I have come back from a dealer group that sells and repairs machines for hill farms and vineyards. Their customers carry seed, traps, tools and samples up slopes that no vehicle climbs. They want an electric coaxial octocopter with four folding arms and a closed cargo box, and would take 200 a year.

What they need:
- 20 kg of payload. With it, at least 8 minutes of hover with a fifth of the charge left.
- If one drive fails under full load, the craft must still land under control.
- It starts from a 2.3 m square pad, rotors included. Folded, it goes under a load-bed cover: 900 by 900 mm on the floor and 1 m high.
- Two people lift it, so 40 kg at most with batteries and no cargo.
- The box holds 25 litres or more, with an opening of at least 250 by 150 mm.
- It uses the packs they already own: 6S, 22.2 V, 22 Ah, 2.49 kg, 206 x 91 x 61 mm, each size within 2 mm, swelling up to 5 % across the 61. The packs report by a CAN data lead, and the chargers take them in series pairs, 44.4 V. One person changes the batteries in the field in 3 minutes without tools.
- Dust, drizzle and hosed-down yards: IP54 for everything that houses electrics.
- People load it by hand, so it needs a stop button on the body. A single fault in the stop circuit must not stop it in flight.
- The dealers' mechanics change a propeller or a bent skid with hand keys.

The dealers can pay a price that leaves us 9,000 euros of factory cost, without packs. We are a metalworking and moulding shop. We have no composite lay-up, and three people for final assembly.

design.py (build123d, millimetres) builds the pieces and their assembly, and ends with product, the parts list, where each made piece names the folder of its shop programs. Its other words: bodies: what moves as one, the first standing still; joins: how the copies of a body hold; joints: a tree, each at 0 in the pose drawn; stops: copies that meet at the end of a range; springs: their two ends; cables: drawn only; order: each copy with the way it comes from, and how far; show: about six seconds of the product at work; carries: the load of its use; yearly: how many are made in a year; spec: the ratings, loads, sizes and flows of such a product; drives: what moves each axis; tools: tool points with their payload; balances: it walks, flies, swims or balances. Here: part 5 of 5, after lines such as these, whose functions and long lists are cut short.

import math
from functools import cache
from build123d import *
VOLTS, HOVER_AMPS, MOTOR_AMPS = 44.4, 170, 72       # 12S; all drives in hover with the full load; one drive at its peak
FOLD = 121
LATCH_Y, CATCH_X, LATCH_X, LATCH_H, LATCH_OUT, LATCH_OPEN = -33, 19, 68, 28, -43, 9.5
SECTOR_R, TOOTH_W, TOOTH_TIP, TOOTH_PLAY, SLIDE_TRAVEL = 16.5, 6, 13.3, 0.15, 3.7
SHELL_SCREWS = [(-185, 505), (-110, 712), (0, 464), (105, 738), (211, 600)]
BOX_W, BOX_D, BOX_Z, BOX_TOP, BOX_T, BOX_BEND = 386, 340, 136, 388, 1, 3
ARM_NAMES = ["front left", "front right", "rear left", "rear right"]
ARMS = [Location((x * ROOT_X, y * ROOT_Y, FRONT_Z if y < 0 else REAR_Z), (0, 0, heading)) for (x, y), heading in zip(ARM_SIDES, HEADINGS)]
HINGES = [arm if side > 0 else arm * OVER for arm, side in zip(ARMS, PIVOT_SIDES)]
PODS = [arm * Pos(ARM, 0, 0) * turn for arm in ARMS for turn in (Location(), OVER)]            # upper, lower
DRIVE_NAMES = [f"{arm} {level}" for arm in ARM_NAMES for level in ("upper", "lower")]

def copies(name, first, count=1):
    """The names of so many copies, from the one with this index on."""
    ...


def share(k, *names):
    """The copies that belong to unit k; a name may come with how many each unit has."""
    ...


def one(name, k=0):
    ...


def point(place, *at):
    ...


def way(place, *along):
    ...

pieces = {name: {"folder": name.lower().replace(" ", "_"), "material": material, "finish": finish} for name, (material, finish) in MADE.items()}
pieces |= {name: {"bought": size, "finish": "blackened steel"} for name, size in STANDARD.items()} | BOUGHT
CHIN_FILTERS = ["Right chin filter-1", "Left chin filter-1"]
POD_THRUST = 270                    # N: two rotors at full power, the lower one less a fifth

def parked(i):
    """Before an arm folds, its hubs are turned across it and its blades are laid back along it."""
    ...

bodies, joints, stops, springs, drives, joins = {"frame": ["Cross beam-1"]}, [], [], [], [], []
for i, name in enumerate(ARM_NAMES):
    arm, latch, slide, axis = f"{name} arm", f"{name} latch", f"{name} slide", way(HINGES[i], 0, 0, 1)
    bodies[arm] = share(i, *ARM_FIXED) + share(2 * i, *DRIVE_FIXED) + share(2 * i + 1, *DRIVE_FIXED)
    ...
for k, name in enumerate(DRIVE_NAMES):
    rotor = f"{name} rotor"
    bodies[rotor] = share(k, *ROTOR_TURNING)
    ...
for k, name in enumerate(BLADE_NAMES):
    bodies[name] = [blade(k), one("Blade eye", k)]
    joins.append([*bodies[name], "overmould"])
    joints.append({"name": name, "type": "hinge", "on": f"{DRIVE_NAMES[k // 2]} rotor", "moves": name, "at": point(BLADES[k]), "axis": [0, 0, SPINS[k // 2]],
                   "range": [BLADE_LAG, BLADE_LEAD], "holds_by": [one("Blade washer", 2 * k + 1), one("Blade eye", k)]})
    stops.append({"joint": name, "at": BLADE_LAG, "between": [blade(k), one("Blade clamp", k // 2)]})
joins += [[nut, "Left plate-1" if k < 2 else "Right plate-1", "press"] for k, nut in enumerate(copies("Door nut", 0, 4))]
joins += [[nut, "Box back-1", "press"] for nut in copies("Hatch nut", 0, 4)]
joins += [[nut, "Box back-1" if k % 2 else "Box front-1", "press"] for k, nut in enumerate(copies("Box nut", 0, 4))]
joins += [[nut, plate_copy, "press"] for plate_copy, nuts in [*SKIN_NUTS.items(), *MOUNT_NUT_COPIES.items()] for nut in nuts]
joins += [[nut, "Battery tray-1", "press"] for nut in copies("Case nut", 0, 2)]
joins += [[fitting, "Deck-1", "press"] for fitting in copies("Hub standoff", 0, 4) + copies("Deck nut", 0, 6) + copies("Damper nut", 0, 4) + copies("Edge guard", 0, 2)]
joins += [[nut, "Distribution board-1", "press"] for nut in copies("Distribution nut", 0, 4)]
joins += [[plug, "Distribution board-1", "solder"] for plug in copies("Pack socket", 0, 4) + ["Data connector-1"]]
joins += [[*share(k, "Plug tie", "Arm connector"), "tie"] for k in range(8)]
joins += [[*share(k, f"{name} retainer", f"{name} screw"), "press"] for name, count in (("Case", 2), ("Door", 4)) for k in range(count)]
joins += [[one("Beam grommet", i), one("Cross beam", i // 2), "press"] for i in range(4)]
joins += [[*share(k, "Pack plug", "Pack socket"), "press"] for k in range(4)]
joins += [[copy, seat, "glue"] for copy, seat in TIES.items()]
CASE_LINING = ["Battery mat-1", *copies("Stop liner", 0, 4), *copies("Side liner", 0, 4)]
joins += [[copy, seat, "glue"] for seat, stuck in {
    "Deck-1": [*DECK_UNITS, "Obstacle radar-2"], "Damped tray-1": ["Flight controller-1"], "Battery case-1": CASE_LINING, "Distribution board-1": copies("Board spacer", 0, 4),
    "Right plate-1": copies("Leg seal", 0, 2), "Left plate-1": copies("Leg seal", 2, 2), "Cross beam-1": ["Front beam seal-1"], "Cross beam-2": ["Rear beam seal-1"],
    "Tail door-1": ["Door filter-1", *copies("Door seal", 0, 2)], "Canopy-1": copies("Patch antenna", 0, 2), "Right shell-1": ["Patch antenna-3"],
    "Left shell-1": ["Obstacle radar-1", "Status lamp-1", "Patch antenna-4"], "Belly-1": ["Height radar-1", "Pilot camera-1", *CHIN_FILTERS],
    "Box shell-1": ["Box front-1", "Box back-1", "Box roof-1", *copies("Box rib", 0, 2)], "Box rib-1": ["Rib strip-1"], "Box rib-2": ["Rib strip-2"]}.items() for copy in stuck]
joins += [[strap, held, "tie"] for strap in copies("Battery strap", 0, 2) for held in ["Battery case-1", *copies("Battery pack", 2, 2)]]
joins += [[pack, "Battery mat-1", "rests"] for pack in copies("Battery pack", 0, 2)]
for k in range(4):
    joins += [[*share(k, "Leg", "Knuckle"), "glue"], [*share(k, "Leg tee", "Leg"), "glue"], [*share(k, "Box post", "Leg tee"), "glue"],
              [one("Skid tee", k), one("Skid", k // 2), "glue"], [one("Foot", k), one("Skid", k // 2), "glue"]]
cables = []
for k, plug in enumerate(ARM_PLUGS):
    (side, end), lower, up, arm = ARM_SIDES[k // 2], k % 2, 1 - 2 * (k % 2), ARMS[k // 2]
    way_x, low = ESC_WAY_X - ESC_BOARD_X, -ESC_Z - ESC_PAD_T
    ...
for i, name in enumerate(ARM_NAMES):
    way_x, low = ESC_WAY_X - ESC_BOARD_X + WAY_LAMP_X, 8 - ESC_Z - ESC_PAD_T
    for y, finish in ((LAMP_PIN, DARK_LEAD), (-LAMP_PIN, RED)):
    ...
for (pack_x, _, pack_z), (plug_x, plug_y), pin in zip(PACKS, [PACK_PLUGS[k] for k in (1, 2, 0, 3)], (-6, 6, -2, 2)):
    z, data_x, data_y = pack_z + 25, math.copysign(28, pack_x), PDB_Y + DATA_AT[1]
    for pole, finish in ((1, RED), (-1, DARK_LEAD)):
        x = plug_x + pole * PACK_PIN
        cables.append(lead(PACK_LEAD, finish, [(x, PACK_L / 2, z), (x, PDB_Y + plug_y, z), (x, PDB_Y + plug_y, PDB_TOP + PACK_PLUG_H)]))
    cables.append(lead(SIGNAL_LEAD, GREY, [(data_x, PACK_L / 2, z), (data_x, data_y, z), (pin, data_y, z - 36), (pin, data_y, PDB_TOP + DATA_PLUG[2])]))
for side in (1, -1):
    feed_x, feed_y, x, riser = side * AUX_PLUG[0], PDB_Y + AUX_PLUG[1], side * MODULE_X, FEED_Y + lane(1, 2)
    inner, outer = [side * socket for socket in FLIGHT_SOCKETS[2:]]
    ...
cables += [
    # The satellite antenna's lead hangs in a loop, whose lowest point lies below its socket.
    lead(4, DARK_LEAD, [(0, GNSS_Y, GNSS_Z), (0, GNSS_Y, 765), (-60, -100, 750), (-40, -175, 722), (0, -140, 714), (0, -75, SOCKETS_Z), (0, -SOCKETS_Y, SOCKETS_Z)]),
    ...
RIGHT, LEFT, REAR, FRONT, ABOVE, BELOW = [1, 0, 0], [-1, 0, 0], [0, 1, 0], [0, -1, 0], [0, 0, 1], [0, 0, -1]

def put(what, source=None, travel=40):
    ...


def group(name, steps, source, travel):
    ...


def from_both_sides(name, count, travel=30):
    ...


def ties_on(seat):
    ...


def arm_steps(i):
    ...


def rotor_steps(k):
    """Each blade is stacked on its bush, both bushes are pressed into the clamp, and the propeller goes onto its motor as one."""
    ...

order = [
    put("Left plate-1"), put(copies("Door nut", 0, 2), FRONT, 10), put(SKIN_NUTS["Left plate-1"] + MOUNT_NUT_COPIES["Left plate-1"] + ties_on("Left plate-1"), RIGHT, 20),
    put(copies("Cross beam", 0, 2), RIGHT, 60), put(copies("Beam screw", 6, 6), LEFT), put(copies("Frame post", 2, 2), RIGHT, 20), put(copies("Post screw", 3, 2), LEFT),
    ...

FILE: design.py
for i, name in enumerate(ARM_NAMES):
    out, beside = way(ARMS[i], 1, 0, 0), way(HINGES[i], 0, -1, 0)
    order += [put(one("Beam grommet", i), out, 40), *group(f"{name} root", [put(one("Hinge root", i)), put(one("Catch pin", i), ABOVE, 45), put(one("Play screw", i), out, 25)], out, 20), put(share(i, ("Root screw", 4)), out, 55),
              *group(f"{name} arm", arm_steps(i), out, 40), put(one("Hinge pin", i), ABOVE, 65), put(one("Hinge clip", i), way(ARMS[i], -1, 0, 0), 14),
              put(one("Latch spring", i), beside, 20), put(one("Latch", i), beside, 20), put(one("Latch pin", i), ABOVE, 45), *rotor_steps(2 * i), *rotor_steps(2 * i + 1)]
# The skin goes on last, and so comes off with arms and legs in place.
order += [
    *group("right shell", [put("Right shell-1"), put(["Radio link-1", "Patch antenna-3"], RIGHT, 15), put(copies("Radio screw", 0, 2) + ties_on("Right shell-1"), LEFT, 60)], RIGHT, 160),
    *group("left shell", [put("Left shell-1"), put(["Obstacle radar-1", "Status lamp-1", "Stop button-1", "Patch antenna-4"], LEFT, 35), put("Button nut-1", RIGHT, 60), put("Radar cover-1", LEFT, 35),
                          put(copies("Radar screw", 0, 4) + ties_on("Left shell-1"), RIGHT, 70)], LEFT, 160),
    *from_both_sides("Shell screw", len(SHELL_SCREWS)),
    put("Nose panel-1", FRONT, 80), put(copies("Nose screw", 0, 2), REAR, 25),
    *group("belly", [put("Belly-1"), put(CHIN_FILTERS, [0, 1, 1], 30), put("Height radar-1", ABOVE, 130), put("Pilot camera-1", REAR, 30)], BELOW, 110), put(copies("Belly screw", 0, 4), BELOW, 45),
    *group("canopy", [put("Canopy-1"), *group("antenna", [put("Satellite antenna-1"), put("Antenna seal-1", BELOW, 10)], ABOVE, 80), put(copies("Antenna screw", 0, 3), BELOW, 90),
                      *from_both_sides("Patch antenna", 1, 10)], ABOVE, 90),
    *from_both_sides("Canopy screw", 2),
    *group("box", [put("Box shell-1"), put(copies("Box rib", 0, 2), ABOVE, 20), put(copies("Rib strip", 0, 2), ABOVE, 20),
                   *group("box front", [put("Box front-1"), put(["Box nut-1", "Box nut-3"], ABOVE, 10)], FRONT, 40),
                   *group("box back", [put("Box back-1"), put(["Box nut-2", "Box nut-4"], ABOVE, 10), put(copies("Hatch nut", 0, 4), FRONT, 40)], REAR, 40),
                   put("Box roof-1", ABOVE, 15), put("Box hatch-1", REAR, 10), put(copies("Hatch screw", 0, 4), REAR, 15)], REAR, 500),
    put(copies("Box screw", 0, 4), BELOW, 65),
    # The battery is made up on the bench, and is changed as one. Its captive screws are slack, and clear of the tray, until it is home.
    {"group": "battery", "steps": [put("Battery case-1"), put("Battery handle-1", REAR, 20), put(copies("Handle screw", 0, 2), FRONT, 20),
                                   put(copies("Case screw", 0, 2), ABOVE, 20), put(copies("Case retainer", 0, 2), BELOW, 10),
                                   *[put(piece, ABOVE, 200) for piece in CASE_LINING + copies("Battery pack", 0, 4)], {"put": copies("Battery strap", 0, 2), "in_place": "tied"}]},
    put("@battery", REAR, 420), put(copies("Pack plug", 0, 4), ABOVE, 20),
    *group("door", [put("Tail door-1"), put(["Door filter-1", *copies("Door seal", 0, 2)], FRONT, 60), put(copies("Door screw", 0, 4), REAR, 50), put(copies("Door retainer", 0, 4), FRONT, 10)], REAR, 70),
]

def every(names, suffix, value):
    return {f"{name}{suffix}": value for name in names}


RUN = 4 * 360

show = [
    {"move": every(DRIVE_NAMES, " rotor", RUN), "seconds": 3, "steady": True},
    {"move": {rotor: RUN + angle for i in range(4) for rotor, angle in parked(i)[0].items()}, "seconds": 0.7},
    {"move": {name: angle for i in range(4) for name, angle in parked(i)[1].items()} | every(ARM_NAMES, " latch", LATCH_OPEN) | every(ARM_NAMES, " slide", SLIDE_TRAVEL),
     "seconds": 0.6},
    {"move": every(ARM_NAMES[:2], " fold", FOLD), "seconds": 1},
    {"move": every(ARM_NAMES[2:], " fold", FOLD), "seconds": 1},
    {"move": every(ARM_NAMES, " latch", 0) | every(ARM_NAMES, " slide", 0), "seconds": 0.2},
]

product = {
    "name": "Coaxial eight-rotor agricultural drone",
    "yearly": 200,
    "pieces": pieces, "bodies": bodies, "joins": joins, "joints": joints, "stops": stops, "springs": springs, "drives": drives,
    "tools": [{"on": "Box shell-1", "at": [0, 0, BOX_Z + BOX_T], "payload_kg": 20}],
    "carries": [{"on": ["Box shell-1"], "newtons": 200}],
    "balances": True,
    "cables": cables, "order": order, "show": show,
    # The IP number holds for what houses electrics. The controllers' housings have gaskets and grommets. The fuselage has a lip behind each seam between its shells,
    # foam round its beams, leg mounts and door, a grommet in each arm's way, an O-ring under its antenna, filters behind its vents, and drains in its belly.
    # The motors are open for their cooling, with potted windings and sealed bearings.
    "spec": {"grams": 30500, "volts": VOLTS, "watts": round(VOLTS * HOVER_AMPS, -2), "ip": 54,
             "loads": [{"on": "Pod half-1", "newtons": POD_THRUST, "way": [0, 0, 1], "at": point(PODS[0])}]},
}
